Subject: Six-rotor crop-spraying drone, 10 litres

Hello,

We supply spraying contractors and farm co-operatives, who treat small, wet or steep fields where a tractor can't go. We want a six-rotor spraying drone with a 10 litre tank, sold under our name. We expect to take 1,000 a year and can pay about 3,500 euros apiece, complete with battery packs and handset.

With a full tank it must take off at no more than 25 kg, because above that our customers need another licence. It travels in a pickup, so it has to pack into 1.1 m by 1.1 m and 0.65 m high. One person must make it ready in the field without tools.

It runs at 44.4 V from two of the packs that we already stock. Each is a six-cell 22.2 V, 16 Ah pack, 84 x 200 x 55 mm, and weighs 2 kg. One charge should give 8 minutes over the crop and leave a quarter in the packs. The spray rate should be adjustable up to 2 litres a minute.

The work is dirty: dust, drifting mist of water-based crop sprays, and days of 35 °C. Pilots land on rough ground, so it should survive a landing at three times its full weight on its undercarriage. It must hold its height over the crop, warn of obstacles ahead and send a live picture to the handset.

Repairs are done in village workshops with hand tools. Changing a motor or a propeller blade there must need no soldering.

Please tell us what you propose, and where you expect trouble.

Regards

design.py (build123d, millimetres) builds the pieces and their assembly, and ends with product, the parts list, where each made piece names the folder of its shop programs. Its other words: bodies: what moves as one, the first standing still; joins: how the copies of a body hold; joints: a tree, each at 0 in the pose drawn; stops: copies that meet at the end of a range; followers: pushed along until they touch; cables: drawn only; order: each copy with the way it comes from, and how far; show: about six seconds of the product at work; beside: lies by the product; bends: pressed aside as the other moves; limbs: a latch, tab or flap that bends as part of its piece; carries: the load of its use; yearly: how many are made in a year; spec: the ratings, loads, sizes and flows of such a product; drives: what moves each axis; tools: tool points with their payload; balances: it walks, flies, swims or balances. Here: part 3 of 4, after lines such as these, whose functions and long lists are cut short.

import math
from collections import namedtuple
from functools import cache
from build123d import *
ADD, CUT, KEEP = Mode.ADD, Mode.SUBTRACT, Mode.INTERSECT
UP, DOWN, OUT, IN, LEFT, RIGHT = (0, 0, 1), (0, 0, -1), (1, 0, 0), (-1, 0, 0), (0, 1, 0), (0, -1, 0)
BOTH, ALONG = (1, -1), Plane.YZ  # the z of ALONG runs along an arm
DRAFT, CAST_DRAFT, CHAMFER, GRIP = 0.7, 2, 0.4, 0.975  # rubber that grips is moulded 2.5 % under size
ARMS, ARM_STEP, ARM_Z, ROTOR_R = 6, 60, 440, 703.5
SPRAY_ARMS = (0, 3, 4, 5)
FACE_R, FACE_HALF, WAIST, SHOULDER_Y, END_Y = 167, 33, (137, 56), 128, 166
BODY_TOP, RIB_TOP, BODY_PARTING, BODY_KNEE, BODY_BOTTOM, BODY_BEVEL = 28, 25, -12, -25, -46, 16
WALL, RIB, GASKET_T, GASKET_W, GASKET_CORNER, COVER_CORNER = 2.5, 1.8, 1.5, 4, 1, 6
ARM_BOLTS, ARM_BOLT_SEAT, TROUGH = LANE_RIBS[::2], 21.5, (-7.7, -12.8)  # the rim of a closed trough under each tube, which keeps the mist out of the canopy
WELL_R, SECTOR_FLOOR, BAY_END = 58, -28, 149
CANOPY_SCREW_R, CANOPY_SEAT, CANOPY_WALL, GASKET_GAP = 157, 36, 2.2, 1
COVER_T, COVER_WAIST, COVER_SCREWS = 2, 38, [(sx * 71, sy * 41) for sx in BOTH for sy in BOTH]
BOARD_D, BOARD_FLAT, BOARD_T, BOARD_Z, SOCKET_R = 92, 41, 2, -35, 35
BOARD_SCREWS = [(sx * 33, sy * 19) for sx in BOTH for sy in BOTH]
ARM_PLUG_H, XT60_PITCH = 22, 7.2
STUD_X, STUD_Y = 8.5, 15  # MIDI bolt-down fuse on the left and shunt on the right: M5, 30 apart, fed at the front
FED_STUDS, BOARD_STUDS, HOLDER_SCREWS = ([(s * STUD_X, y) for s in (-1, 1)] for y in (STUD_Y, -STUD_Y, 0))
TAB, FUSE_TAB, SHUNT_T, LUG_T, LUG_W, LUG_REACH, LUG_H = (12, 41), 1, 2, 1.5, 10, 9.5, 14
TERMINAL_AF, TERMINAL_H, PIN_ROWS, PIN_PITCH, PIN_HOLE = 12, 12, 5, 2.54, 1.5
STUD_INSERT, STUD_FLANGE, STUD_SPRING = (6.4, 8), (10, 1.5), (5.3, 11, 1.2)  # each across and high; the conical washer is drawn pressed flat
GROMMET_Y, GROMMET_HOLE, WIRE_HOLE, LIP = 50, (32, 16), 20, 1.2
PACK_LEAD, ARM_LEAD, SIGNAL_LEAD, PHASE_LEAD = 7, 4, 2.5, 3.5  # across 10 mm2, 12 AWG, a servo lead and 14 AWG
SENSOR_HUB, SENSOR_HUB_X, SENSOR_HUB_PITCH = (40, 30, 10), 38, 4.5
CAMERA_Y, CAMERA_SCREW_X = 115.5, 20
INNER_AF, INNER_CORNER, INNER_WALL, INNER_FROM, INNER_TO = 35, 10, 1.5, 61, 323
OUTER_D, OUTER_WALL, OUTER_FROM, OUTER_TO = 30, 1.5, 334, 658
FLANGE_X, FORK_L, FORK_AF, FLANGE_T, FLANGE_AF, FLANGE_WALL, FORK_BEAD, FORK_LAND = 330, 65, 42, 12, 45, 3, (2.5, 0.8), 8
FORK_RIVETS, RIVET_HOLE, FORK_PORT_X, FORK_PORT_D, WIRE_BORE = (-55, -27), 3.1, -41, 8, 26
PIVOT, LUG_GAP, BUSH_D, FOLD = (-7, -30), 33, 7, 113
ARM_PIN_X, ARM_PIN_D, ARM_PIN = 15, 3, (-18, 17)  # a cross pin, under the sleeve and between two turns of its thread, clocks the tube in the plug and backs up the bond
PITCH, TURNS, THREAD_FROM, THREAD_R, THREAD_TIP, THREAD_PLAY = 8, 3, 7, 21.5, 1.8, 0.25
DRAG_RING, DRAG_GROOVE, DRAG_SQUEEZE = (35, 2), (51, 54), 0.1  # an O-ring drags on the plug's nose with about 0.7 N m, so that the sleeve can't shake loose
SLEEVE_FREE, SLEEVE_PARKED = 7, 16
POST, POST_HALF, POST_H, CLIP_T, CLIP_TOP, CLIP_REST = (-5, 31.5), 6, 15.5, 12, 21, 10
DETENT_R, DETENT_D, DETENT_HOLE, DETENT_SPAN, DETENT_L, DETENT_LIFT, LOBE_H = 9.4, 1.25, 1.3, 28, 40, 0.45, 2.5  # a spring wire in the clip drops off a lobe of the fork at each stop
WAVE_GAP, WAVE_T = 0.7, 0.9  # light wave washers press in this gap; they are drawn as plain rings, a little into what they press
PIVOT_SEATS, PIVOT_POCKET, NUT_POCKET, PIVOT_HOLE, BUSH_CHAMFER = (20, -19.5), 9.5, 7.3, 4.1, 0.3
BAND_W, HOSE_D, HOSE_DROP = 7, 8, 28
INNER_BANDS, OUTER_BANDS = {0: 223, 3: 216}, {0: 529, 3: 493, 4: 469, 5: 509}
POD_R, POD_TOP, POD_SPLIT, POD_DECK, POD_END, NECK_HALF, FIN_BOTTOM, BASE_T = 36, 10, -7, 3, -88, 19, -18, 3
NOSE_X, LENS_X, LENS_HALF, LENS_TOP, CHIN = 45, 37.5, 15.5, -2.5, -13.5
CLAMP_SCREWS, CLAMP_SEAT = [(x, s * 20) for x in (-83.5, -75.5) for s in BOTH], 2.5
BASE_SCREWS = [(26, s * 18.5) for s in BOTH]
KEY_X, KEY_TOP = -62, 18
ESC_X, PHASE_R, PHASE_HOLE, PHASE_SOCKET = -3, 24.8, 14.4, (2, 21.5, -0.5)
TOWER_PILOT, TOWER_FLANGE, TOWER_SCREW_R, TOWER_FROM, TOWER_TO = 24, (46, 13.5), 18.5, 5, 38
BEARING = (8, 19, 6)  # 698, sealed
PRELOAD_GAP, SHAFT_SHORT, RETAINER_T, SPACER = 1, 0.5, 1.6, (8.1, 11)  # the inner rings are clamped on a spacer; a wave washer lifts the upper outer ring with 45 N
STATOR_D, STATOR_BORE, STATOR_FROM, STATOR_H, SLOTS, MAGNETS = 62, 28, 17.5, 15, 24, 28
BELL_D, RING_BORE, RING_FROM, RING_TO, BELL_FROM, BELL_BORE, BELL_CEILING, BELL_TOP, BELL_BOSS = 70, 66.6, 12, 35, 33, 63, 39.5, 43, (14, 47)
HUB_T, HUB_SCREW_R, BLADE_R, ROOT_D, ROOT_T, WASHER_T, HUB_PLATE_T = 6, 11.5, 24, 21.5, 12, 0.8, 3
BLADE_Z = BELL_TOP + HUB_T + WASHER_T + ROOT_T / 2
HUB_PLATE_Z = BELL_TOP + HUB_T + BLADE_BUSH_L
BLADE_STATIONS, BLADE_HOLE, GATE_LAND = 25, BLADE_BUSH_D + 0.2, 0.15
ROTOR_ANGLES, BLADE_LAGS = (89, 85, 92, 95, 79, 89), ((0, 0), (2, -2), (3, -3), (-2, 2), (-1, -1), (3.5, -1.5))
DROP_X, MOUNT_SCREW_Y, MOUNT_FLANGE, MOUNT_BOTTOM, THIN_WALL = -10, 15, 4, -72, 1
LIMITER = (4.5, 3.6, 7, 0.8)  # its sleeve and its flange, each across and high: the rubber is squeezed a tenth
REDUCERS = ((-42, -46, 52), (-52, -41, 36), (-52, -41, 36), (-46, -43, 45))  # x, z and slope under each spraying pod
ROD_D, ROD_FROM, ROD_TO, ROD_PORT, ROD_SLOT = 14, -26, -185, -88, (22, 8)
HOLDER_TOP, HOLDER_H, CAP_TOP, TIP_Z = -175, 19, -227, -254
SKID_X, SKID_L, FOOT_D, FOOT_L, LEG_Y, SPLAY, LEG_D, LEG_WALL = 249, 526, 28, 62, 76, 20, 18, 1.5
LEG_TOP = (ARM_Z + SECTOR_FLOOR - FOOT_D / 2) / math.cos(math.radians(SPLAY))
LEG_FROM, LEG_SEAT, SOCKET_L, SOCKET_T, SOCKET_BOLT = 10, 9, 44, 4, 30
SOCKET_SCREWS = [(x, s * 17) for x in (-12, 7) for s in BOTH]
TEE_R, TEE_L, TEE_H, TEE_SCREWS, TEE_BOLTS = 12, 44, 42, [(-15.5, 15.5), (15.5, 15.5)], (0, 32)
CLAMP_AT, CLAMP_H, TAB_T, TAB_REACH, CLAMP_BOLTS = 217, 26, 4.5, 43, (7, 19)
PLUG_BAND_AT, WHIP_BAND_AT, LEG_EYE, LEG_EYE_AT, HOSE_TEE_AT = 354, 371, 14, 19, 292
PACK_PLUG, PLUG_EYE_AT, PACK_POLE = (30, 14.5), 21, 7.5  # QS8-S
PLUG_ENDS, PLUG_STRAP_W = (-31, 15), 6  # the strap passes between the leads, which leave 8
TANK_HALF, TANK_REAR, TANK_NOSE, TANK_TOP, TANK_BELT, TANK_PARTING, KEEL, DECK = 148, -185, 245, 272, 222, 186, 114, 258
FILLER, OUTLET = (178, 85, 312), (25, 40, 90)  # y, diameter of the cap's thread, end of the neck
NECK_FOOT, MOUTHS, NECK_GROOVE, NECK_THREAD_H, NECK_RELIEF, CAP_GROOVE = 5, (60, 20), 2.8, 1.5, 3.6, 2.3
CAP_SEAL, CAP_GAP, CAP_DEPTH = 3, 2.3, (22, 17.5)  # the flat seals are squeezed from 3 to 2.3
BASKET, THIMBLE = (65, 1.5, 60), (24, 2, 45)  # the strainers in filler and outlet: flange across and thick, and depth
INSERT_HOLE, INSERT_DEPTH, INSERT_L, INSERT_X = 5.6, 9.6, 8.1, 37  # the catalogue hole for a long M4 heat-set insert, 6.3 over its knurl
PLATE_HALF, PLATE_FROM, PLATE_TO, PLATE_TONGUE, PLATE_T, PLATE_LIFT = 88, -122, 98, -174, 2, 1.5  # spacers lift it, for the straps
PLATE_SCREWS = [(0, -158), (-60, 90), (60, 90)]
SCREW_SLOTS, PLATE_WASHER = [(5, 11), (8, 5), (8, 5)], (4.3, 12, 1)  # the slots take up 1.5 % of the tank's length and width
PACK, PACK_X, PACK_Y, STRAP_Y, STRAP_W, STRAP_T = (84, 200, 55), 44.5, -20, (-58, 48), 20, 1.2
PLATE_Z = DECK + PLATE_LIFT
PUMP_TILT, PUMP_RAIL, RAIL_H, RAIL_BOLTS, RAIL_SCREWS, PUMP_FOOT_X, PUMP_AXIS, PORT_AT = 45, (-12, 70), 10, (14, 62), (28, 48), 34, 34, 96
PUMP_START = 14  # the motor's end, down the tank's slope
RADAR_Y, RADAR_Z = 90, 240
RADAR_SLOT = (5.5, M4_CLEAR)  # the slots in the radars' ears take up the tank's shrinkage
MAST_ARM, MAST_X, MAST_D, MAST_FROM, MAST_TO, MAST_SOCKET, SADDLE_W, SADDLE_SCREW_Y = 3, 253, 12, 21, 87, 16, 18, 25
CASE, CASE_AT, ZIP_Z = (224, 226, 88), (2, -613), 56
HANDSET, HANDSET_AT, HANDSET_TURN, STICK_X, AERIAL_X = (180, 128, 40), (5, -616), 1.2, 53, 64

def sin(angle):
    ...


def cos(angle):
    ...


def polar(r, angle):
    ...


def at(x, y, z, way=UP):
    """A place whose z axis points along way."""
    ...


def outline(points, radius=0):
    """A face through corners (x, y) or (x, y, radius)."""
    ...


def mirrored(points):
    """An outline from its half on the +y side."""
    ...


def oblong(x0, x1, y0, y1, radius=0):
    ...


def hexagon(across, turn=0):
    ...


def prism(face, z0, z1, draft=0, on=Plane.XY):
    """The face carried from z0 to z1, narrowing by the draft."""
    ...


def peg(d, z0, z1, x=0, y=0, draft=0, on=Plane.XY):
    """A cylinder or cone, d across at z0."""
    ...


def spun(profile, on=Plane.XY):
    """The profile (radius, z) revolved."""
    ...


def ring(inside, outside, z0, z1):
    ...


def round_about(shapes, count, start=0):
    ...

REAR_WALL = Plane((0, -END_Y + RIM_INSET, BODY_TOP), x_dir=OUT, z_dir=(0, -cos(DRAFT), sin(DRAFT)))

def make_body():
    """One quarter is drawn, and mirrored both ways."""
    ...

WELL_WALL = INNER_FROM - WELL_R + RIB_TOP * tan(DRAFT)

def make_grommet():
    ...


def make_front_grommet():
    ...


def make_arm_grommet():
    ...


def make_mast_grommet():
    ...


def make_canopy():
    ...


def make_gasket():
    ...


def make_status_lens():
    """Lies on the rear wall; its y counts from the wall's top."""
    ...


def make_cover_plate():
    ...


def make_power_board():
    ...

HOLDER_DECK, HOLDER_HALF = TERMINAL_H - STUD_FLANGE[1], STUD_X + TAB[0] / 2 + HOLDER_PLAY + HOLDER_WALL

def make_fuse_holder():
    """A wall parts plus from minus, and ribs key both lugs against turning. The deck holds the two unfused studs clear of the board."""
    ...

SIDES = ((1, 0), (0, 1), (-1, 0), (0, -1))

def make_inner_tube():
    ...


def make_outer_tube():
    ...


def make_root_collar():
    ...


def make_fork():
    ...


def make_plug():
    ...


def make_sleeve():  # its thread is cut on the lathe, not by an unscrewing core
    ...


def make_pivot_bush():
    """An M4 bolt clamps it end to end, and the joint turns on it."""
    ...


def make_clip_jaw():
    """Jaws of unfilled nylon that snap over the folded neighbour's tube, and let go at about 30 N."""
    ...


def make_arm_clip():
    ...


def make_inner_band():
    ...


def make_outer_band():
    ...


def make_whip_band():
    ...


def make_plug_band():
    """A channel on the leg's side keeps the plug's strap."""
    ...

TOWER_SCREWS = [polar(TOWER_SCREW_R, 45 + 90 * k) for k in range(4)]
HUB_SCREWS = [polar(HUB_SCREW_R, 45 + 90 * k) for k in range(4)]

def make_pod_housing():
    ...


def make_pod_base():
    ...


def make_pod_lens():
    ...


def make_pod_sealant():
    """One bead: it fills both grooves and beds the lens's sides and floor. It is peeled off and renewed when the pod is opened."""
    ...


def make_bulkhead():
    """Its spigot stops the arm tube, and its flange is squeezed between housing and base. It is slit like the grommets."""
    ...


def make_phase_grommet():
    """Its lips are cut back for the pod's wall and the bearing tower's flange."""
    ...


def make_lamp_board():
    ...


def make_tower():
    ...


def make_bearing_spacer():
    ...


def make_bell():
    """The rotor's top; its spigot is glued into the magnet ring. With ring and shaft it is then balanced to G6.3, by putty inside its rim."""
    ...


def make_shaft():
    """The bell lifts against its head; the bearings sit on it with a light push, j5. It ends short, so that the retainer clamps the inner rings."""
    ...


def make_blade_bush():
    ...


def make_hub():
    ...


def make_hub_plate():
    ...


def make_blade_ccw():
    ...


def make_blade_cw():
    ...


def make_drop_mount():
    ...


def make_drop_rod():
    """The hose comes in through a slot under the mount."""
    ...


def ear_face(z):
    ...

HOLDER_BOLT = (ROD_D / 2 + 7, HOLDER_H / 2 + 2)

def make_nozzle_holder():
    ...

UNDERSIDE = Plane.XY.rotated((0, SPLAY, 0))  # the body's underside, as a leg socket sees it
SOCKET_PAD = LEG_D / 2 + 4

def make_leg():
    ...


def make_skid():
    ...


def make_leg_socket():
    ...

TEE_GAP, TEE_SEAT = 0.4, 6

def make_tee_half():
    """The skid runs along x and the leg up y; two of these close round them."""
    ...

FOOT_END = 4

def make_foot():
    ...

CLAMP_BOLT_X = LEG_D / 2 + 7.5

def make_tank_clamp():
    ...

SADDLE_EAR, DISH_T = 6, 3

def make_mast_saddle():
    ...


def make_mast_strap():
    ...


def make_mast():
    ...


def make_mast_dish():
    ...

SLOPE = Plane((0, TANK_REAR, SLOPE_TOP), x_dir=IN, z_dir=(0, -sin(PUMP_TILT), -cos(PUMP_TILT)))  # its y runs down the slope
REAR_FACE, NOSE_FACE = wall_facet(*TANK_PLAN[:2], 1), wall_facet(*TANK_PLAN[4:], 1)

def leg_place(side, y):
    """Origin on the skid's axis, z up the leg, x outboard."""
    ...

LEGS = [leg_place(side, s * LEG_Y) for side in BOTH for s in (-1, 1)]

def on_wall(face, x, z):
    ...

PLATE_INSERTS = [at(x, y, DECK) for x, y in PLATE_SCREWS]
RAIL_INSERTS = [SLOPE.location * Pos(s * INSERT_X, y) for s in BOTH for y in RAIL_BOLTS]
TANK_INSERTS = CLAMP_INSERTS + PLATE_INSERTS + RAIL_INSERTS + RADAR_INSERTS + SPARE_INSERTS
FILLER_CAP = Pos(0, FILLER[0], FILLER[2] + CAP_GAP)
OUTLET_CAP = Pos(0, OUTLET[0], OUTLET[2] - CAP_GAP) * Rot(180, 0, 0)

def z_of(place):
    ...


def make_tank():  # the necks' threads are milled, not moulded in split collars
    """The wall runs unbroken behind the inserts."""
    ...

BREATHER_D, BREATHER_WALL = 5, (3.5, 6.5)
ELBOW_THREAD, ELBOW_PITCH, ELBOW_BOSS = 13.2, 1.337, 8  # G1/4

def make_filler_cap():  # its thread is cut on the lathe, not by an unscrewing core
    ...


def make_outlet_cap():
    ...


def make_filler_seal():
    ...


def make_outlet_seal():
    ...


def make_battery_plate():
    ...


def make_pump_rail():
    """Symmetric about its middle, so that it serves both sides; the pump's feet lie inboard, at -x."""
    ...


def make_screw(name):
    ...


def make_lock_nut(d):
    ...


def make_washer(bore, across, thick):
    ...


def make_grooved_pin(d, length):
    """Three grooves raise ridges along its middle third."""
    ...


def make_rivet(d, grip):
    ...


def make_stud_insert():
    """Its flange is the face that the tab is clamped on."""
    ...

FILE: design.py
def make_arm_pin():
    r, length = ARM_PIN_D / 2 + 0.02, ARM_PIN[1] - ARM_PIN[0]
    with BuildPart() as part:
        add(spun([(r - 0.6, 0), (r - 0.15, 0), (r, 0.5), (r, length - 0.5), (r - 0.15, length), (r - 0.6, length)]))
    return part.part


def make_o_ring(bore, cord):
    with BuildPart() as part:
        Torus((bore + cord) / 2, cord / 2)
    return part.part


def make_limiter():
    sleeve, length, flange, thick = LIMITER
    with BuildPart() as part:
        add([ring(3.2, sleeve, 0, length), ring(3.2, flange, length, length + thick)])
    return part.part


def make_outer_ring():
    with BuildPart() as part:
        add(ring(11.6, BEARING[1], 0.3, BEARING[2] - 0.3))
        add(ring(BEARING[1] - 3.5, BEARING[1], 0, BEARING[2]))
    return part.part


def make_insert(d, length):
    with BuildPart() as part:
        add(ring(d, d + 1, -length, 0))
    return part.part


def make_tank_insert():  # its knurl isn't drawn
    with BuildPart() as part:
        add(ring(4, INSERT_HOLE + 0.05, -INSERT_L, 0))
    return part.part


def strainer(flange, thick, depth, d):
    """A flanged cage that hangs from z = 0; the mesh in its windows isn't drawn."""
    r, foot = d / 2, 0.42 * d
    with BuildPart() as part:
        add(spun([(flange / 2, thick), (flange / 2, 0), (r, 0), (foot, -depth), (0, -depth), (0, 1.2 - depth), (foot - 1.2, 1.2 - depth), (r - 1.2, 0), (r - 1.2, thick)]))
        add(round_about([prism(outline([(1.5, 1.5), (d, 1.5), (1.5, d)]), -4, 4 - depth)], 4), mode=CUT)
    return part.part


def make_filler_basket():
    return strainer(*BASKET, MOUTHS[0] - 0.6)


def make_outlet_strainer():
    return strainer(*THIMBLE, MOUTHS[1] - 0.3)


def make_detent_wire():
    with BuildPart() as part:
        Cylinder(DETENT_D / 2, DETENT_L)
    return part.part

def make_breather():
    """A duckbill that lets air in as the tank empties, and no liquid out."""
    r, (under, top) = BREATHER_D / 2, BREATHER_WALL
    with BuildPart() as part:
        add(spun([(1.5, top + 1), (4.5, top + 1), (4.5, top), (r, top), (r, under), (r + 0.6, under), (r - 0.2, under - 1.5), (0.6, under - 7), (0, under - 7), (0, under - 6), (1.5, under - 1)]))
    return part.part


def make_port_plug(bore):
    with BuildPart() as part:
        add(spun([(bore / 2, -5), (FORK_PORT_D / 2, -5), (FORK_PORT_D / 2, 0), (7, 0), (7, 1.8, 0.8), (bore / 2, 1.8)]))
    return part.part


# ---------------------------------------------------------------- bought units

def brick(x, y, z0, z1, radius=2):
    return prism(oblong(-x / 2, x / 2, -y / 2, y / 2, radius), z0, z1)


def make_stator():
    r, top = STATOR_D / 2, STATOR_FROM + STATOR_H
    with BuildPart() as part:
        add(ring(STATOR_BORE, 38, STATOR_FROM, top))
        add(round_about([prism(outline(mirrored([(r - 0.1, 3.2), (r - 1.5, 3.2), (r - 1.5, 1.3), (18, 1.3)])), STATOR_FROM, top)], SLOTS))
    return part.part


def make_winding():
    r, top = STATOR_D / 2, STATOR_FROM + STATOR_H
    with BuildPart() as part:
        add(ring(STATOR_D - 12, STATOR_D - 4, STATOR_FROM - 3, STATOR_FROM - 2))
        add(round_about([prism(outline(mirrored([(r - 2.2, 3.4), (20, 2.3)])), STATOR_FROM - 2.5, top + 3) - prism(oblong(18, r, -1.3, 1.3), STATOR_FROM, top)], SLOTS))
    return part.part


def make_magnet_ring():
    with BuildPart() as part:
        add(ring(RING_BORE, BELL_D, RING_FROM, RING_TO))
        add(round_about([prism(oblong(STATOR_D / 2 + 0.4, RING_BORE / 2 + 0.5, -2.9, 2.9), STATOR_FROM, STATOR_FROM + STATOR_H)], MAGNETS))
    return part.part


def phase_plan(grown):
    """An MT60's three-cornered section, across the pod."""
    _, y, z = PHASE_SOCKET
    return outline([(y + u, z + v) for u, v in (polar(8.6 + 2 * grown, a) for a in (0, 120, 240))], 2.4 + grown)


def make_speed_controller():
    """Its supply and signal leads are potted in; the motor's socket stands at its side."""
    x = PHASE_SOCKET[0]
    with BuildPart() as part:
        add([brick(48, 30, 0, 2), brick(48, 30, 2, 4, 4)])
        add([Pos(u, y) * brick(5, 6, 4, 5.2, 0) for u in (-13, -7, -1) for y in (-10.5, -3.5, 3.5, 10.5)])
        add([Pos(14, 0) * brick(7, 7, 4, 5, 0), *[peg(8, 6, 21, s * 9.5, 7.5, on=ALONG) for s in BOTH]])
        add([prism(oblong(x - ESC_X + 7, x - ESC_X + 12, 14, 19), 0, 4), Pos(-ESC_X, 0, -POD_SPLIT) * prism(phase_plan(0.4), x, x + 12, on=ALONG)])
        add(Pos(-ESC_X, 0, -POD_SPLIT) * prism(phase_plan(-0.5), x, x + 6, on=ALONG), mode=CUT)
    return part.part


def make_phase_plug():
    x = PHASE_SOCKET[0]
    with BuildPart() as part:
        add([prism(phase_plan(0.4), x - 10, x, on=ALONG), prism(phase_plan(-0.48), x, x + 6, on=ALONG)])
    return part.part


def make_module(x, y, z):
    """A cased board with a row of sockets in each end."""
    with BuildPart() as part:
        add(brick(x, y, 0, z, 3))
        add([Pos(s * x / 2, 0) * brick(5, y - 12, 3, z - 3, 0) for s in BOTH], mode=CUT)
    return part.part


def make_radar():
    with BuildPart() as part:
        add([brick(2 * INSERT_X + 12, 16, 0, 3, 5), prism(oblong(-31, 31, -26, 26, 6), 0, 18, 6)])
        with BuildSketch(), Locations([(s * INSERT_X, 0) for s in BOTH]):
            SlotOverall(*RADAR_SLOT)
        extrude(amount=3, mode=CUT)
    return part.part


def make_camera():
    """Hangs from its foot at z = 0 and looks along +y; a lamp stands on each side of the lens."""
    front = Plane.XZ.rotated((0, 0, 180))
    with BuildPart() as part:
        add([brick(2 * CAMERA_SCREW_X + 10, 16, 0, -3, 3), Pos(0, 8) * brick(20, 18, -3, -10)])
        add(prism(oblong(-48, 48, -38, -8, 14), 8, 32, on=front))
        add(peg(18, 32, 40, 0, -23, on=front))
        add([peg(12, 40, 38, 0, -23, 30, front), *[peg(20, 32, 29, s * 33, -23, 40, front) for s in BOTH], *[peg(3.2, 0, -3, s * CAMERA_SCREW_X) for s in BOTH]], mode=CUT)
    return part.part


def make_antenna():
    with BuildPart() as part:
        add(spun([(0, 0), (14, 0), (15, 7), (31, 8), (34.5, 10, 1), (34.5, 16.5, 2), (20, 18.5), (0, 19)]))
    return part.part


def make_whip():
    with BuildPart() as part:
        add([spun([(0, -6), (LEG_EYE / 2, -6), (LEG_EYE / 2, 6), (4, 12), (0, 12)]), peg(6, 0, 40, 0, 8, on=ALONG)])
        add(Pos(40, 0) * spun([(0, 12), (3.5, 12, 2), (2.5, -76, 2), (0, -76)]))
    return part.part


def make_battery():
    with BuildPart() as part:
        add(brick(*PACK[:2], 0, PACK[2], 0))
        fillet(part.edges().filter_by(Axis.Z), 14)
        fillet(part.edges().filter_by(Plane.XY), 4)
    return part.part


def make_strap():
    """A loop round one pack and the plate under it, with its buckle on top."""
    half, top = PACK[0] / 2, PLATE_T + PACK[2]
    with BuildPart() as part:
        add(prism(oblong(-half - STRAP_T, half + STRAP_T, -STRAP_T, top + STRAP_T, STRAP_T + 0.5), -STRAP_W / 2, STRAP_W / 2, on=Plane.XZ))
        add(prism(outline([(-half, 0, 0.5), (half, 0, 0.5), (half, top, 0.5), (-half, top, 0.5)]), -STRAP_W, STRAP_W, on=Plane.XZ), mode=CUT)
        add(brick(18, STRAP_W + 5, top + 0.2, top + 4))
        add([Pos(s * 4, 0) * brick(4, STRAP_W, top + STRAP_T, top + 4, 0) for s in BOTH], mode=CUT)
    return part.part


def make_balance_plug():
    with BuildPart() as part:
        add([brick(20, 11, 0, 5.5, 0.5), *[Pos(s * 6, 0) * brick(1.5, 11, 5.5, 6.5, 0) for s in BOTH]])
    return part.part


def make_battery_plug():
    """A QS8-S anti-spark pair, mated; the band holds the aircraft's half, and the pack's half pulls off downward."""
    with BuildPart() as part:
        add([brick(*PACK_PLUG, -5, 9), brick(*PACK_PLUG, -19, -6), brick(PACK_PLUG[0] - 1.5, PACK_PLUG[1] - 1.5, *PLUG_ENDS)])
    return part.part


def make_plug_strap():
    """A loop over both ends of a battery plug; it closes on itself outside the plug band."""
    (low, high), near, half = PLUG_ENDS, PACK_PLUG[1] / 2, PLUG_STRAP_W / 2
    far = -near - 2.1
    with BuildPart() as part:
        add(prism(oblong(far - STRAP_T, near + STRAP_T, low - STRAP_T, high + STRAP_T, STRAP_T + 0.5), -half, half, on=ALONG))
        add(prism(oblong(far - 2 * STRAP_T, far - STRAP_T / 2, low + 8, high - 8), -half, half, on=ALONG))
        add(prism(oblong(far, near, low, high, 0.5), -2 * half, 2 * half, on=ALONG), mode=CUT)
    return part.part


def bolted_bar(thick, high):
    with BuildPart() as part:
        add([brick(*TAB, 0, thick), brick(TAB[0], 16, 0, high, 1)])
        add([peg(5.3, 0, thick, 0, s * STUD_Y) for s in BOTH], mode=CUT)
    return part.part


def make_main_fuse():
    return bolted_bar(FUSE_TAB, 8)


def make_shunt():
    """The socket for its sense lead stands on its middle."""
    return bolted_bar(SHUNT_T, 6)


def make_board_terminal():
    """A brass block on soldered pins, which take the current and the screw's torque."""
    with BuildPart() as part:
        add(brick(TERMINAL_AF, TERMINAL_AF, 0, TERMINAL_H, 0.5))
        with BuildSketch(), GridLocations(PIN_PITCH, PIN_PITCH, PIN_ROWS, PIN_ROWS):
            Circle(PIN_HOLE / 2 - 0.05)
        extrude(amount=-BOARD_T - 1)
        add(peg(5, TERMINAL_H, 1), mode=CUT)
    return part.part


def make_lug():
    """A right-angled tube lug, crimped on a pack lead; a shrunk sleeve covers its barrel."""
    with BuildPart() as part:
        add([prism(oblong(-LUG_W / 2, LUG_W / 2, -LUG_W / 2, LUG_REACH + 2, 2), 0, LUG_T), peg(PACK_LEAD + 0.6, 0, LUG_H, 0, LUG_REACH)])
        add(peg(5.3, 0, LUG_T), mode=CUT)
    return part.part


def make_lead_plug():
    """A keyed, sealed pair, mated, with its coupling nut."""
    with BuildPart() as part:
        add(spun([(0, -18), (3, -18), (4.5, -10), (4.5, -4), (5.5, -4), (5.5, 4), (4.5, 4), (4.5, 10), (3, 18), (0, 18)]))
    return part.part


def make_arm_plug():
    """An XT60 pair, mated; the bevelled end keys it."""
    with BuildPart() as part:
        add(prism(outline([(-4, -7.8), (4, -7.8), (4, 5), (1.5, 7.8), (-1.5, 7.8), (-4, 5)]), 0, 16))
        add(prism(outline([(-3.6, -7.4), (3.6, -7.4), (3.6, 4.8), (1.3, 7.4), (-1.3, 7.4), (-3.6, 4.8)]), 16, ARM_PLUG_H))
    return part.part


def push_fitting(ends):
    """Push-in sockets (hose diameter, way, reach) round one open passage."""
    with BuildPart() as part:
        add(Solid.make_sphere(min(d for d, _, _ in ends) / 2 + 2.4))
        for d, way, reach in ends:
            add(at(0, 0, 0, way) * spun([(0, 0), (d / 2 + 2, 0), (d / 2 + 2, reach - 16), (d / 2 + 3.6, reach - 13), (d / 2 + 3.6, reach - 3), (d / 2 + 1.5, reach - 3),
                                         (d / 2 + 1.5, reach - 1.5), (d / 2 + 3.2, reach - 1.5), (d / 2 + 3.2, reach), (0, reach)]))
        add([at(0, 0, 0, way) * spun([(0, -1), (d / 2 - 1, -1), (d / 2 - 1, reach - 13), (d / 2 + 0.1, reach - 13), (d / 2 + 0.1, reach), (0, reach)]) for d, way, reach in ends], mode=CUT)
    return part.part


def make_reducer():
    return push_fitting([(HOSE_D, UP, 19), (6, DOWN, 18)])


def make_hose_tee():
    return push_fitting([(HOSE_D, UP, 24), (HOSE_D, DOWN, 24), (HOSE_D, RIGHT, 25)])


def make_outlet_elbow():
    with BuildPart() as part:
        add([peg(ELBOW_THREAD, 7, 0), prism(hexagon(17), 0, -5), peg(14, -5, -22), peg(19, -6, 27, 0, -16, on=ALONG)])
        add([peg(8, 7, -18), peg(9, -3, 14, 0, -16, on=ALONG), peg(12.2, 14, 27, 0, -16, on=ALONG)], mode=CUT)
    return part.part


def make_inline_sensor(hose, across):
    """A flow meter or liquid sensor in a hose, its passage along z."""
    with BuildPart() as part:
        add([peg(hose + 7, -24, 24), peg(across, -7, 9, on=ALONG)])
        add([peg(hose - 2, -24, 24), peg(hose + 0.2, 12, 24), peg(hose + 0.2, -12, -24)], mode=CUT)
    return part.part


PUMP_FRONT = Plane.ZX  # its z runs along the pump's axis, its x away from the tank


def make_pump():
    """Its motor's end at y = 0, its feet toward -z."""
    foot = RAIL_H - PUMP_AXIS
    screws = [(s * PUMP_FOOT_X, y - PUMP_START) for s in BOTH for y in RAIL_SCREWS]
    with BuildPart() as part:
        add(spun([(0, 0), (24, 0), (25, 1), (25, 46), (25.5, 48), (25.5, 72), (0, 72)], PUMP_FRONT))
        add([peg(9, 1, 72, 0, s * 26.5, on=PUMP_FRONT) for s in BOTH] + [peg(6, -2, 1, 0, s * 26.5, on=PUMP_FRONT) for s in BOTH])
        add([prism(oblong(-21, 26, -26, 26, 8), 72, 106, on=PUMP_FRONT), prism(oblong(-6, 20, -18, 18, 4), 106, 118, on=PUMP_FRONT)])
        add([peg(17, -38, 38, PORT_AT, 9, on=ALONG), prism(oblong(-PUMP_FOOT_X - 5, PUMP_FOOT_X + 5, screws[0][1] - 5, screws[1][1] + 5, 3), foot, foot + 3)])
        add([prism(oblong(-12, 12, 77, 101, 5), 26, 29), *[peg(5.5, 24, 28, s * 19, y) for s in BOTH for y in (78, 100)]])
        add([peg(41, 4, 44, on=PUMP_FRONT), peg(8.2, 44, 70, on=PUMP_FRONT), peg(8, -38, 38, PORT_AT, 9, on=ALONG),
             peg(8.2, -38, -26, PORT_AT, 9, on=ALONG), peg(12.2, 26, 38, PORT_AT, 9, on=ALONG), *[peg(3.2, foot, foot + 3, x, y) for x, y in screws]], mode=CUT)
    return part.part


def make_pump_rotor():
    with BuildPart() as part:
        add(spun([(0, 4.1), (20, 4.1), (20, 43.9), (4.05, 43.9), (4.05, 69.5), (0, 69.5)], PUMP_FRONT))
    return part.part


VALVE_Z = -207


def make_nozzle_body():
    """With its anti-drip diaphragm under a knurled cap, inboard."""
    spigot = HOLDER_TOP - HOLDER_H
    with BuildPart() as part:
        add(spun([(0, ROD_TO), (ROD_D / 2, ROD_TO), (ROD_D / 2, spigot), (8.5, spigot), (7, -216), (9, -218), (9, -224), (12, -225), (12, CAP_TOP), (9, CAP_TOP), (9, -238), (0, -238)]))
        add(at(0, 0, VALVE_Z, IN) * spun([(0, -11), (4, -11), (6.5, -8), (6.5, 6), (9, 10), (9, 13), (11.5, 13), (11.5, 23), (9.5, 25.5), (0, 25.5)]))
        add([at(0, 0, VALVE_Z, IN) * s for s in round_about([prism(oblong(11, 12.6, -1, 1), 14, 23)], 8)])
        add([peg(4, ROD_TO, -238), peg(6.1, ROD_TO, ROD_TO - 10)], mode=CUT)
    return part.part


def make_nozzle_cap():
    with BuildPart() as part:
        add(spun([(9, CAP_TOP), (13.8, CAP_TOP), (14.3, CAP_TOP - 2), (14.3, -243), (10, -248), (9, -251), (5, -251), (5, -241), (9, -241)]))
        add(round_about([prism(outline([(13.5, CAP_TOP - 3), (18, CAP_TOP - 7), (19, -245), (10, -245)]), -1.3, 1.3, on=Plane.XZ)], 2))
        add(round_about([prism(oblong(11.4, 13.1, -2.2, 2.2), CAP_TOP, CAP_TOP - 4)], 10), mode=CUT)
    return part.part


def make_nozzle_tip():
    with BuildPart() as part:
        add(spun([(2, -238), (8.9, -238), (8.9, -241), (4.9, -241), (4.9, TIP_Z, 2), (0.6, TIP_Z), (0.6, TIP_Z + 3), (2, TIP_Z + 4)]))
        add(prism(outline([(-0.9, TIP_Z - 0.1), (0.9, TIP_Z - 0.1), (0, TIP_Z + 1.6)]), -6, 6, on=ALONG), mode=CUT)
    return part.part


def make_case():
    w, d, h = CASE
    with BuildPart() as part:
        add(brick(w - 4, d - 4, 0, h, 46))
        fillet(part.edges().group_by(Axis.Z)[-1], 22)
        fillet(part.edges().group_by(Axis.Z)[0], 9)
        add([brick(w, d, ZIP_Z + z, ZIP_Z + z + 3, 48) for z in (-7, 4)] + [brick(w - 1.5, d - 1.5, ZIP_Z - 1.5, ZIP_Z + 1.5, 47)])
        add([Pos(x, -d / 2) * s for x in (-47, -31) for s in (brick(13, 7, ZIP_Z - 4, ZIP_Z + 3), Pos(0, -1.5) * brick(8, 3, ZIP_Z - 36, ZIP_Z - 3, 1))])
    return part.part


SCREEN, SCREEN_Y, STICK_Y = (121, 69), -22, 41
GRIP_SEAM, HANDSET_LAMPS = [(95, 48), (82, 36), (79, 4), (80, -32), (95, -52)], (-11, -2, 2.5, 7)
AERIAL_WAYS = (-0.15, 0.5, 1), (0.32, 0.5, 1)


def make_handset():
    w, d, h = HANDSET
    plan = [(y, x, r) for x, y, r in mirrored([(-d / 2, w / 2 + 1, 14), (d / 2 - 12, w / 2 - 2, 10), (d / 2, w / 2 - 20, 10)])]
    with BuildPart() as part:
        extrude(outline(plan), h)
        fillet(part.edges().group_by(Axis.Z)[-1], 4)
        fillet(part.edges().group_by(Axis.Z)[0], 9)
        add([Pos(0, SCREEN_Y) * brick(143, 78, h - 0.5, h), Pos(0, SCREEN_Y) * brick(*SCREEN, h - 1.5, h, 0), Pos(0, 25) * brick(20, 5, h - 1.5, h)], mode=CUT)
        add([Pos(s * STICK_X, STICK_Y, h) * spun([(0, 0), (18, 0), (16.5, 4), (13.5, 4), (13, 2), (11, 2), (10, 5), (7.5, 5), (7, 3), (2.5, 4), (2.5, 12), (3.6, 13), (3.6, 22), (0, 23)]) for s in BOTH])
        add([Pos(x, y) * brick(9, 9, h, h + 1.2) for x, y in ((-16, 40), (0, 40), (16, 40), (-21, 25), (21, 25))] + [Pos(0, 25) * brick(7, 4, h - 1.5, h + 1.5, 1)])
        add(prism(oblong(-32, 32, 17, 33, 4), d / 2 - 1, d / 2 + 0.8, on=Plane.XZ))
        add(peg(6, d / 2 - 6, d / 2 + 1, 0, 11, on=Plane.XZ), mode=CUT)
        add([prism(outline([(s * x, y) for x, y in GRIP_SEAM]), h, h - 5) - prism(outline([(s * (x + 0.8), y) for x, y in GRIP_SEAM]), h, h - 5) for s in BOTH], mode=CUT)
        add([peg(2, h, h - 0.8, x, d / 2 - 6) for x in HANDSET_LAMPS], mode=CUT)
        for s, way in zip((-1, 1), AERIAL_WAYS):
            add([peg(12, h - 12, h + 12, s * AERIAL_X, d / 2 - 1), at(s * AERIAL_X, d / 2 - 1, h + 8, way) * spun([(0, 0), (6.3, 0), (6.3, 25), (5.3, 122, 4.5), (0, 122)])])
    return part.part


def make_screen():
    with BuildPart() as part:
        add(Pos(0, SCREEN_Y) * brick(*SCREEN, HANDSET[2] - 1.5, HANDSET[2] - 0.4, 0))
    return part.part


# ---------------------------------------------------------------- places

EACH = range(ARMS)
BODY = Pos(0, 0, ARM_Z)
ARM = [Rot(0, 0, ARM_STEP * k) * BODY for k in EACH]
HINGE = [a * Pos(FLANGE_X, 0) for a in ARM]
CLIPS = [h * Pos(*POST, 0) * Rot(0, 0, CLIP_REST) * Rot(90, 0, 0) for h in HINGE]
POD = [a * Pos(ROTOR_R, 0) for a in ARM]
ROTOR = [p * Rot(0, 0, turn) for p, turn in zip(POD, ROTOR_ANGLES)]
BLADE = [[r * Rot(0, 0, turn) * Pos(BLADE_R, 0, BLADE_Z) * Rot(0, 0, lag) for turn, lag in zip((0, 180), lags)] for r, lags in zip(ROTOR, BLADE_LAGS)]
DROP = [POD[k] * Pos(DROP_X, 0) for k in SPRAY_ARMS]
FANS = [d * Rot(0, 0, -ARM_STEP * k) for d, k in zip(DROP, SPRAY_ARMS)]  # all four fans lie across the line of flight
HOLDER = [d * Pos(0, 0, HOLDER_TOP - HOLDER_H) * Rot(0, 0, 90) for d in DROP]
REDUCER = [POD[k] * at(x, 0, z, (-cos(slope), 0, sin(slope))) for k, (x, z, slope) in zip(SPRAY_ARMS, REDUCERS)]
LAMPS = [p * Pos(LENS_X - 3, 0, POD_SPLIT - 0.5) * Rot(0, -CAST_DRAFT, 0) * ALONG.location * Pos(0, 5.2) for p in POD]
SOCKETS = [leg * Pos(0, 0, LEG_TOP) for leg in LEGS]
TANK_CLAMPS = [leg * Pos(0, 0, CLAMP_AT) for leg in LEGS]
MAST = ARM[MAST_ARM] * Pos(MAST_X, 0)
RAILS = [SLOPE.location * Pos(s * INSERT_X, sum(RAIL_BOLTS) / 2) * Rot(0, 0, 90 - 90 * s) for s in BOTH]
PUMP = SLOPE.location * Pos(0, PUMP_START, PUMP_AXIS)
RADARS = [Plane(on_wall(NOSE_FACE, 0, RADAR_Z).position, x_dir=OUT, z_dir=NOSE_FACE[0]).location, Pos(0, RADAR_Y, KEEL) * Rot(180, 0, 0)]
OUTLET_ELBOW = Pos(0, OUTLET[0], OUTLET[2] - CAP_GAP - ELBOW_BOSS) * Rot(0, 0, 180)
LIQUID_SENSOR = Plane((-60, OUTLET[0], OUTLET_ELBOW.position.Z - 16), x_dir=RIGHT, z_dir=IN).location
FLOW_METER = Plane((-110, -126, 99), x_dir=(0, -1, 0), z_dir=(1, 0, -0.4)).location
PUMP_TEE = Plane((100, -128, 78), x_dir=(0, -0.4, -1), z_dir=(0, -1, 0.4)).location
PLUG_BANDS = [leg_place(side, -LEG_Y) * Pos(0, 0, PLUG_BAND_AT) * Rot(0, 0, 90 - 90 * side) for side in BOTH]
WHIP_BAND = LEGS[0] * Pos(0, 0, WHIP_BAND_AT) * Rot(0, 0, 90)
HOSE_TEES = [leg_place(side, -LEG_Y) * Pos(18, -15 * side, HOSE_TEE_AT) * Rot(0, 0, -90 + 65 * side) for side in BOTH]
BALANCE_PLUGS = [Pos(s * 42, -166, DECK) * Rot(0, 0, s * 25) for s in BOTH]
STATUS_LAMP = BODY * Plane((0, -BAY_END - RIB / 2, RIB_TOP + 0.1), x_dir=OUT, z_dir=REAR_WALL.z_dir).location * Pos(0, -12)
HANDSET_PLACE = Pos(*HANDSET_AT, CASE[2]) * Rot(0, 0, HANDSET_TURN)
FLIP = Rot(180, 0, 0)
BOARD_TOP = BOARD_Z + BOARD_T
FUSE_HOLDER = BODY * Pos(0, 0, BOARD_TOP)
BARS = [FUSE_HOLDER * Pos(s * STUD_X, 0, TERMINAL_H) for s in (-1, 1)]  # fuse and shunt
LUGS = [bar * Pos(0, STUD_Y, thick) for bar, thick in zip(BARS, (FUSE_TAB, SHUNT_T))]
STUD_SEATS = [lug * Pos(0, y, z) for lug in LUGS for y, z in ((0, LUG_T), (-2 * STUD_Y, 0))]
WIRE_WAYS = [a * Pos(INNER_FROM - WELL_WALL, 0) * ALONG.location for a in ARM]
# Whatever rides on the tank unplugs outside the body
LEAD_PLUGS = {"pump": at(-134, -150, 205, (0, 0.1, 1)), "flow": at(-149, -136, 168, (-0.15, 0.15, 1)), "liquid": at(-107, -79, 88, (-0.55, -0.75, 0.35)),
              "nose radar": at(-63, 186, 330, (-0.08, -1, 0.3)), "belly radar": at(-149, 51, 255, (0.22, 0, 1))}

if __name__ == "__main__":
    def copies(piece, places):
        return [piece.moved(place) for place in places]

    def sleeve_place(k):
        return HINGE[k] * ALONG.location * Pos(0, 0, PITCH * SLEEVE_PARKED * (k == 0))

    assembly = Compound(children=[
        BODY * make_body(),  # Body-1
        BODY * make_canopy(),  # Canopy-1
        BODY * Pos(0, 0, BODY_TOP) * make_gasket(),  # Canopy gasket-1
        *copies(make_insert(3, 5), [a * Pos(CANOPY_SCREW_R, 0, BODY_TOP) for a in ARM]),  # Canopy insert
        *copies(make_screw("ISO7380 M3x12"), [a * Pos(CANOPY_SCREW_R, 0, CANOPY_SEAT) for a in ARM]),  # Canopy screw
        BODY * REAR_WALL.location * make_status_lens(),  # Status lens-1
        STATUS_LAMP * make_module(24, 22, 7),  # Status lamp-1
        BODY * Pos(0, 0, RIB_TOP) * make_cover_plate(),  # Cover plate-1
        *copies(make_insert(3, 5), [BODY * Pos(x, y, RIB_TOP) for x, y in COVER_SCREWS]),  # Cover insert
        *copies(make_screw("ISO7380 M3x8"), [BODY * Pos(x, y, RIB_TOP + COVER_T) for x, y in COVER_SCREWS]),  # Cover screw
        BODY * Pos(0, 0, BOARD_Z) * make_power_board(),  # Power board-1
        *copies(make_screw("TAPPING 2.9x9.5"), [BODY * Pos(x, y, BOARD_TOP) for x, y in BOARD_SCREWS]),  # Board screw
        *copies(make_arm_plug(), [a * Pos(SOCKET_R, 0, BOARD_TOP) for a in ARM]),  # Arm plug
        *copies(make_board_terminal(), [FUSE_HOLDER * Pos(x, y) for x, y in BOARD_STUDS]),  # Board terminal
        FUSE_HOLDER * make_fuse_holder(),  # Fuse holder-1
        *copies(make_screw("TAPPING 2.9x9.5"), [BODY * at(x, y, BOARD_Z, DOWN) for x, y in HOLDER_SCREWS]),  # Fuse holder screw
        *copies(make_stud_insert(), [FUSE_HOLDER * Pos(x, y, HOLDER_DECK) for x, y in FED_STUDS]),  # Fuse nut
        BARS[0] * make_main_fuse(),  # Main fuse-1
        BARS[1] * make_shunt(),  # Shunt-1
        *copies(make_lug(), LUGS),  # Lug
        *copies(make_washer(*STUD_SPRING), STUD_SEATS),  # Fuse washer
        *copies(make_screw("ISO7380 M5x12"), [seat * Pos(0, 0, STUD_SPRING[2]) for seat in STUD_SEATS]),  # Fuse screw
        BODY * Pos(0, -GROMMET_Y, BODY_BOTTOM) * make_grommet(),  # Grommet-1
        BODY * Pos(0, GROMMET_Y, BODY_BOTTOM) * make_front_grommet(),  # Front grommet-1
        *copies(make_arm_grommet(), [WIRE_WAYS[k] for k in EACH if k != MAST_ARM]),  # Arm grommet
        WIRE_WAYS[MAST_ARM] * make_mast_grommet(),  # Mast grommet-1
        *copies(make_lead_plug(), LEAD_PLUGS.values()),  # Lead plug
        BODY * Pos(0, 0, RIB_TOP + COVER_T) * Rot(0, 0, 90) * make_module(54, 39, 15),  # Flight controller-1
        BODY * Pos(SENSOR_HUB_X, 0, RIB_TOP + COVER_T) * Rot(0, 0, 90) * make_module(*SENSOR_HUB),  # Sensor hub-1
        BODY * Pos(0, -120, RIB_TOP) * Rot(0, 0, 90) * make_module(52, 34, 14),  # Power module-1
        BODY * Pos(0, 120, RIB_TOP) * Rot(0, 0, 90) * make_module(48, 36, 13),  # Receiver-1
        BODY * Pos(0, CAMERA_Y, BODY_BOTTOM) * make_camera(),  # Camera-1
        *copies(make_screw("TAPPING 2.9x9.5"), [BODY * at(s * CAMERA_SCREW_X, CAMERA_Y, BODY_BOTTOM - 3, DOWN) for s in BOTH]),  # Camera screw
        *copies(make_inner_tube(), [a * Pos(INNER_FROM, 0) * ALONG.location for a in ARM]),  # Inner tube
        *copies(make_screw("ISO4762 M3x50"), [a * Pos(x, 0, ARM_BOLT_SEAT) for a in ARM for x in ARM_BOLTS]),  # Arm bolt
        *copies(make_lock_nut(3), [a * at(x, 0, -ARM_BOLT_SEAT, DOWN) for a in ARM for x in ARM_BOLTS]),  # Arm nut
        *copies(make_root_collar(), [a * Pos(FACE_R, 0) * ALONG.location for a in ARM]),  # Root collar
        *copies(make_fork(), HINGE),  # Fork
        *copies(make_rivet(3, 5), [h * at(x, u * FORK_AF / 2, v * FORK_AF / 2, (0, u, v)) for h in HINGE for x in FORK_RIVETS for u, v in SIDES]),  # Fork rivet
        *copies(make_port_plug(0), [HINGE[k] * Pos(FORK_PORT_X, 0, FORK_AF / 2) for k in EACH if k != MAST_ARM]),  # Port plug
        HINGE[MAST_ARM] * Pos(FORK_PORT_X, 0, FORK_AF / 2) * make_port_plug(4.2),  # Port grommet-1
        *copies(make_pivot_bush(), [h * Pos(*PIVOT, -LUG_GAP / 2) for h in HINGE]),  # Pivot bush
        *copies(make_screw("ISO4762 M4x50"), [h * Pos(*PIVOT, PIVOT_SEATS[0]) for h in HINGE]),  # Pivot bolt
        *copies(make_lock_nut(4), [h * at(*PIVOT, PIVOT_SEATS[1], DOWN) for h in HINGE]),  # Pivot nut
        *copies(make_arm_clip(), CLIPS),  # Arm clip
        *copies(make_clip_jaw(), CLIPS),  # Clip jaw
        *copies(make_washer(4.3, 9, WAVE_T), [h * Pos(*POST, POST_H - WAVE_GAP) for h in HINGE]),  # Clip spring
        *copies(make_grooved_pin(4, 40), [h * Pos(*POST, -20) for h in HINGE]),  # Clip pin
        *copies(make_detent_wire(), [c * at(DETENT_R, 0, 0, LEFT) for c in CLIPS]),  # Detent wire
        *copies(make_plug(), HINGE),  # Plug
        *copies(make_sleeve(), [sleeve_place(k) for k in EACH]),  # Lock sleeve
        *copies(make_o_ring(*DRAG_RING), [sleeve_place(k) * Pos(0, 0, sum(DRAG_GROOVE) / 2) for k in EACH]),  # Drag ring
        *copies(make_outer_tube(), [a * Pos(OUTER_FROM, 0) * ALONG.location for a in ARM]),  # Outer tube
        *copies(make_arm_pin(), [h * at(ARM_PIN_X, ARM_PIN[0], 0, LEFT) for h in HINGE]),  # Arm pin
        *copies(make_bulkhead(), [a * Pos(OUTER_TO, 0) * ALONG.location for a in ARM]),  # Bulkhead
        *copies(make_inner_band(), [ARM[k] * Pos(x, 0) * ALONG.location for k, x in INNER_BANDS.items()]),  # Inner band
        *copies(make_outer_band(), [ARM[k] * Pos(x, 0) * ALONG.location for k, x in OUTER_BANDS.items()]),  # Outer band
        *copies(make_pod_housing(), POD),  # Pod housing
        *copies(make_pod_base(), POD),  # Pod base
        *copies(make_screw("ISO7380 M3x16"), [p * Pos(x, y, CLAMP_SEAT) for p in POD for x, y in CLAMP_SCREWS]),  # Pod clamp screw
        *copies(make_screw("ISO7380 M3x12"), [p * at(x, y, CHIN, DOWN) for p in POD for x, y in BASE_SCREWS]),  # Base screw
        *copies(make_screw("ISO4026 M3x5"), [p * Pos(KEY_X, 0, KEY_TOP) for p in POD]),  # Key screw

        *copies(make_pod_lens(), POD),  # Pod lens
        *copies(make_pod_sealant(), POD),  # Pod sealant
        *copies(make_lamp_board(), LAMPS),  # Lamp board
        *copies(make_speed_controller(), [p * Pos(ESC_X, 0, POD_SPLIT) for p in POD]),  # Speed controller
        *copies(make_phase_plug(), POD),  # Phase plug
        *copies(make_phase_grommet(), [p * Pos(0, -PHASE_R, POD_TOP - POD_DECK) for p in POD]),  # Phase grommet
        *copies(make_tower(), POD),  # Bearing tower
        *copies(make_screw("ISO7380 M3x6"), [p * at(x, y, POD_TOP - POD_DECK, DOWN) for p in POD for x, y in TOWER_SCREWS]),  # Tower screw
        *copies(make_outer_ring(), [p * Pos(0, 0, z) for p in POD for z in (TOWER_FROM, TOWER_TO - BEARING[2])]),  # Bearing outer ring
        *copies(make_washer(BEARING[0], 11.5, BEARING[2]), [p * Pos(0, 0, z) for p in POD for z in (TOWER_FROM, TOWER_TO - BEARING[2])]),  # Bearing inner ring
        *copies(make_bearing_spacer(), [r * Pos(0, 0, TOWER_FROM + BEARING[2]) for r in ROTOR]),  # Bearing spacer
        *copies(make_washer(15.6, 18.6, PRELOAD_GAP + WAVE_T - WAVE_GAP), [p * Pos(0, 0, TOWER_TO - BEARING[2] - PRELOAD_GAP) for p in POD]),  # Bearing spring
        *copies(make_stator(), POD),  # Stator
        *copies(make_winding(), POD),  # Winding
        *copies(make_magnet_ring(), ROTOR),  # Magnet ring
        *copies(make_bell(), ROTOR),  # Bell
        *copies(make_shaft(), ROTOR),  # Shaft
        *copies(make_washer(8.05, 11, BELL_CEILING - TOWER_TO), [r * Pos(0, 0, TOWER_TO) for r in ROTOR]),  # Shim
        *copies(make_washer(4.3, 12, RETAINER_T), [r * Pos(0, 0, TOWER_FROM - RETAINER_T) for r in ROTOR]),  # Retainer
        *copies(make_screw("ISO7380 M4x8"), [r * at(0, 0, TOWER_FROM - RETAINER_T, DOWN) for r in ROTOR]),  # Retainer screw
        *copies(make_hub(), [r * Pos(0, 0, BELL_TOP) for r in ROTOR]),  # Hub
        *copies(make_screw("ISO4762 M3x10"), [r * Pos(x, y, BELL_TOP + HUB_T) for r in ROTOR for x, y in HUB_SCREWS]),  # Hub screw
        *copies(make_hub_plate(), [r * Pos(0, 0, HUB_PLATE_Z) for r in ROTOR]),  # Hub plate
        *copies(make_blade_cw(), [b for pair in BLADE[::2] for b in pair]),  # Blade CW
        *copies(make_blade_ccw(), [b for pair in BLADE[1::2] for b in pair]),  # Blade CCW
        *copies(make_washer(BLADE_HOLE, 20, WASHER_T), [b * Pos(0, 0, z) for pair in BLADE for b in pair for z in (-ROOT_T / 2 - WASHER_T, ROOT_T / 2)]),  # Blade washer
        *copies(make_washer(10.4, 18, WAVE_T), [b * Pos(0, 0, ROOT_T / 2 + WASHER_T) for pair in BLADE for b in pair]),  # Blade spring
        *copies(make_blade_bush(), [b * Pos(0, 0, BELL_TOP - BLADE_Z) for pair in BLADE for b in pair]),  # Blade bush
        *copies(make_screw("ISO7380 M4x10"), [b * Pos(0, 0, HUB_PLATE_Z + HUB_PLATE_T - BLADE_Z) for pair in BLADE for b in pair]),  # Blade bolt
        *copies(make_drop_mount(), DROP),  # Drop mount
        *copies(make_limiter(), [d * at(0, s * MOUNT_SCREW_Y, FIN_BOTTOM, DOWN) for d in DROP for s in BOTH]),  # Mount limiter
        *copies(make_screw("ISO7380 M3x10"), [d * at(0, s * MOUNT_SCREW_Y, FIN_BOTTOM - sum(LIMITER[1::2]), DOWN) for d in DROP for s in BOTH]),  # Mount screw
        *copies(make_drop_rod(), [d * Pos(0, 0, ROD_TO) for d in DROP]),  # Drop rod
        *copies(make_nozzle_holder(), HOLDER),  # Nozzle holder
        *copies(make_screw("ISO7380 M3x20"), [h * at(HOLDER_BOLT[0], -ear_face(HOLDER_BOLT[1]), HOLDER_BOLT[1], RIGHT) for h in HOLDER]),  # Holder bolt
        *copies(make_lock_nut(3), [h * at(HOLDER_BOLT[0], ear_face(HOLDER_BOLT[1]), HOLDER_BOLT[1], LEFT) for h in HOLDER]),  # Holder nut
        *copies(make_nozzle_body(), DROP),  # Nozzle body
        *copies(make_nozzle_cap(), FANS),  # Nozzle cap
        *copies(make_nozzle_tip(), FANS),  # Nozzle tip
        *copies(make_reducer(), REDUCER),  # Reducer
        *copies(make_leg_socket(), SOCKETS),  # Leg socket
        *copies(make_insert(4, 6), [s * UNDERSIDE.location * at(x, y, 0, DOWN) for s in SOCKETS for x, y in SOCKET_SCREWS]),  # Socket insert
        *copies(make_screw("ISO4762 M4x10"), [s * UNDERSIDE.location * at(x, y, -SOCKET_T, DOWN) for s in SOCKETS for x, y in SOCKET_SCREWS]),  # Socket screw
        *copies(make_leg(), [leg * Pos(0, 0, LEG_FROM) for leg in LEGS]),  # Leg
        *copies(make_screw("ISO7380 M3x35"), [s * at(0, -SOCKET_PAD - 0.02, -SOCKET_BOLT, RIGHT) for s in SOCKETS]),  # Leg bolt
        *copies(make_lock_nut(3), [s * at(0, SOCKET_PAD + 0.02, -SOCKET_BOLT, LEFT) for s in SOCKETS]),  # Leg nut
        *copies(make_tee_half(), [leg * Rot(0, 0, turn) * ALONG.location for leg in LEGS for turn in (0, 180)]),  # Tee half
        *copies(make_screw("ISO7380 M3x20"), [leg * at(TEE_SEAT, y, z, OUT) for leg in LEGS for y, z in TEE_SCREWS]),  # Tee screw
        *copies(make_screw("ISO7380 M3x35"), [leg * at(TEE_R + 0.5, 0, z, OUT) for leg in LEGS for z in TEE_BOLTS]),  # Tee bolt
        *copies(make_lock_nut(3), [leg * at(*p, IN) for leg in LEGS for p in [*[(-TEE_SEAT, *p) for p in TEE_SCREWS], *[(-TEE_R - 0.5, 0, z) for z in TEE_BOLTS]]]),  # Tee nut
        *copies(make_skid(), [leg_place(s, 0) * Pos(0, SKID_L / 2) * Plane.XZ.location for s in BOTH]),  # Skid
        *copies(make_foot(), [at(s * SKID_X, e * (SKID_L / 2 + FOOT_END), FOOT_D / 2, (0, -e, 0)) for s in BOTH for e in BOTH]),  # Foot
        *copies(make_tank_clamp(), TANK_CLAMPS),  # Tank clamp
        *copies(make_screw("ISO4762 M3x20"), [c * at(CLAMP_BOLT_X, -ear_face(z), z, RIGHT) for c in TANK_CLAMPS for z in CLAMP_BOLTS]),  # Clamp bolt
        *copies(make_lock_nut(3), [c * at(CLAMP_BOLT_X, ear_face(z), z, LEFT) for c in TANK_CLAMPS for z in CLAMP_BOLTS]),  # Clamp nut
        *copies(make_screw("ISO4762 M4x12"), [c * at(-TAB_REACH, 0, 0, DOWN) for c in TANK_CLAMPS]),  # Tank screw
        *copies(make_plug_band(), PLUG_BANDS),  # Plug band
        WHIP_BAND * make_whip_band(),  # Whip band-1
        *copies(make_battery_plug(), [b * Pos(0, -PLUG_EYE_AT) for b in PLUG_BANDS]),  # Battery plug
        *copies(make_plug_strap(), [b * Pos(0, -PLUG_EYE_AT) for b in PLUG_BANDS]),  # Plug strap
        WHIP_BAND * Pos(0, -LEG_EYE_AT) * Rot(0, 0, -90) * make_whip(),  # Whip-1
        Location() * make_tank(),  # Tank-1
        *copies(make_tank_insert(), TANK_INSERTS),  # Tank insert
        Pos(0, FILLER[0], FILLER[2]) * make_filler_basket(),  # Filler basket-1
        Pos(0, OUTLET[0], OUTLET[2]) * FLIP * make_outlet_strainer(),  # Outlet strainer-1
        FILLER_CAP * make_filler_cap(),  # Filler cap-1
        FILLER_CAP * FLIP * make_filler_seal(),  # Filler seal-1
        FILLER_CAP * make_breather(),  # Breather-1
        OUTLET_CAP * make_outlet_cap(),  # Outlet cap-1
        OUTLET_CAP * FLIP * make_outlet_seal(),  # Outlet seal-1
        OUTLET_ELBOW * make_outlet_elbow(),  # Outlet elbow-1
        *copies(make_washer(4.3, 12, PLATE_LIFT), PLATE_INSERTS),  # Plate spacer
        Pos(0, 0, PLATE_Z) * make_battery_plate(),  # Battery plate-1
        *copies(make_washer(*PLATE_WASHER), [Pos(x, y, PLATE_Z + PLATE_T) for x, y in PLATE_SCREWS]),  # Plate washer
        *copies(make_screw("ISO7380 M4x12"), [Pos(x, y, PLATE_Z + PLATE_T + PLATE_WASHER[2]) for x, y in PLATE_SCREWS]),  # Plate screw
        *copies(make_battery(), [Pos(s * PACK_X, PACK_Y, PLATE_Z + PLATE_T) for s in BOTH]),  # Battery
        *copies(make_strap(), [Pos(s * PACK_X, y, PLATE_Z) for s in BOTH for y in STRAP_Y]),  # Strap
        *copies(make_balance_plug(), BALANCE_PLUGS),  # Balance plug
        *copies(make_pump_rail(), RAILS),  # Pump rail
        *copies(make_screw("ISO7380 M4x12"), [p * Pos(0, 0, 4) for p in RAIL_INSERTS]),  # Rail screw
        PUMP * make_pump(),  # Pump-1
        PUMP * make_pump_rotor(),  # Pump rotor-1
        *copies(make_screw("TAPPING 2.9x9.5"), [SLOPE.location * Pos(s * PUMP_FOOT_X, y, RAIL_H + 3) for s in BOTH for y in RAIL_SCREWS]),  # Pump screw
        LIQUID_SENSOR * make_inline_sensor(12, 22),  # Liquid sensor-1
        FLOW_METER * make_inline_sensor(12, 28),  # Flow meter-1
        *copies(make_hose_tee(), [PUMP_TEE, *HOSE_TEES]),  # Hose tee
        *copies(make_radar(), RADARS),  # Radar
        *copies(make_screw("ISO7380 M4x10"), [r * Pos(s * INSERT_X, 0, 3) for r in RADARS for s in BOTH]),  # Radar screw
        MAST * make_mast_saddle(),  # Mast saddle-1
        MAST * FLIP * make_mast_strap(),  # Mast strap-1
        *copies(make_screw("ISO7380 M3x20"), [MAST * Pos(0, s * SADDLE_SCREW_Y, SADDLE_EAR) for s in BOTH]),  # Saddle screw
        *copies(make_lock_nut(3), [MAST * at(0, s * SADDLE_SCREW_Y, -SADDLE_EAR, DOWN) for s in BOTH]),  # Saddle nut
        MAST * Pos(0, 0, MAST_FROM) * make_mast(),  # Mast-1
        MAST * Pos(0, 0, MAST_TO) * make_mast_dish(),  # Mast dish-1
        MAST * Pos(0, 0, MAST_TO + DISH_T) * make_antenna(),  # Satellite antenna-1
        Pos(*CASE_AT, 0) * make_case(),  # Case-1
        HANDSET_PLACE * make_handset(),  # Handset-1
        HANDSET_PLACE * make_screen(),  # Handset screen-1
    ])


# ---------------------------------------------------------------- product

def named(piece, which=0, each=1):
    """The names of a piece's copies: the which-th set of each."""
    return [f"{piece}-{which * each + n + 1}" for n in range(each)]


def one(piece, which=0):
    return f"{piece}-{which + 1}"


def blades(k):
    return named("Blade CCW" if k % 2 else "Blade CW", k // 2, 2)


def point(place, *xyz):
    return [round(v, 3) for v in (place * Pos(*xyz)).position]


def way(place, direction):
    return [round(v, 6) for v in z_of(place * at(0, 0, 0, direction))]


BLACK, WHITE, RUBBER = "#1d1d1d plastic", "#e6e6e3 plastic", "black rubber"
ANODISED = "#141414 paint"
NYLON, ALLOY, STAINLESS = "PA6-GF30", "aluminium 6061-T6", {"material": "stainless steel 304", "finish": "stainless steel"}
MADE = {
    "Body": (NYLON, BLACK), "Canopy": ("ASA", "#2b2926 plastic"), "Canopy gasket": ("foam", RUBBER), "Status lens": ("PC", "#3a3a3a plastic"),
    "Cover plate": ("phenolic laminate", BLACK), "Power board": ("FR4", "green plastic"), "Inner tube": ("aluminium 6063-T6", ANODISED), "Root collar": ("rubber EPDM", RUBBER),
    "Fork": (NYLON, BLACK), "Plug": (NYLON, BLACK), "Lock sleeve": (NYLON, "#262626 plastic"), "Pivot bush": ("brass C360", "brass"), "Arm clip": (NYLON, BLACK), "Clip jaw": ("PA6", BLACK),
    "Bearing spacer": ("stainless steel 303", "stainless steel"), "Inner band": ("rubber EPDM", RUBBER), "Outer band": ("rubber EPDM", RUBBER), "Whip band": ("rubber EPDM", RUBBER),
    "Pod housing": ("aluminium A380", "#1a1a1a paint"), "Pod base": ("aluminium A380", "#1a1a1a paint"), "Pod lens": ("PC", "#b9b6ac plastic"), "Lamp board": ("FR4", "green plastic"),
    "Bearing tower": (ALLOY, "aluminium"), "Bell": (ALLOY, ANODISED), "Shaft": ("stainless steel 303", "stainless steel"), "Hub": (ALLOY, ANODISED), "Hub plate": (ALLOY, ANODISED),
    "Blade CW": (NYLON, "#4b4845 plastic"), "Blade CCW": (NYLON, "#4b4845 plastic"),
    "Drop mount": ("rubber EPDM", RUBBER), "Drop rod": (ALLOY, ANODISED), "Nozzle holder": (NYLON, BLACK),
    "Leg socket": (NYLON, BLACK), "Leg": (ALLOY, ANODISED), "Tee half": (NYLON, BLACK), "Skid": (ALLOY, ANODISED), "Foot": ("rubber EPDM", RUBBER), "Tank clamp": (NYLON, BLACK),
    "Tank": ("HDPE", WHITE), **dict.fromkeys(("Grommet", "Front grommet", "Arm grommet", "Mast grommet"), ("rubber EPDM", RUBBER)),
    "Filler cap": ("PP", BLACK), "Filler seal": ("rubber EPDM", RUBBER), "Outlet cap": ("PP", WHITE), "Outlet seal": ("rubber EPDM", RUBBER),
    "Battery plate": ("phenolic laminate", BLACK), "Pump rail": (NYLON, BLACK),
    "Mast saddle": (NYLON, BLACK), "Mast strap": (NYLON, BLACK), "Mast": (ALLOY, ANODISED), "Mast dish": (NYLON, BLACK),
    "Plug band": ("rubber EPDM", RUBBER), "Blade bush": ("stainless steel 303", "stainless steel"),
    "Fuse holder": ("PA6-GF30 V0", BLACK), "Bulkhead": ("rubber EPDM", RUBBER), "Phase grommet": ("rubber EPDM", RUBBER)}
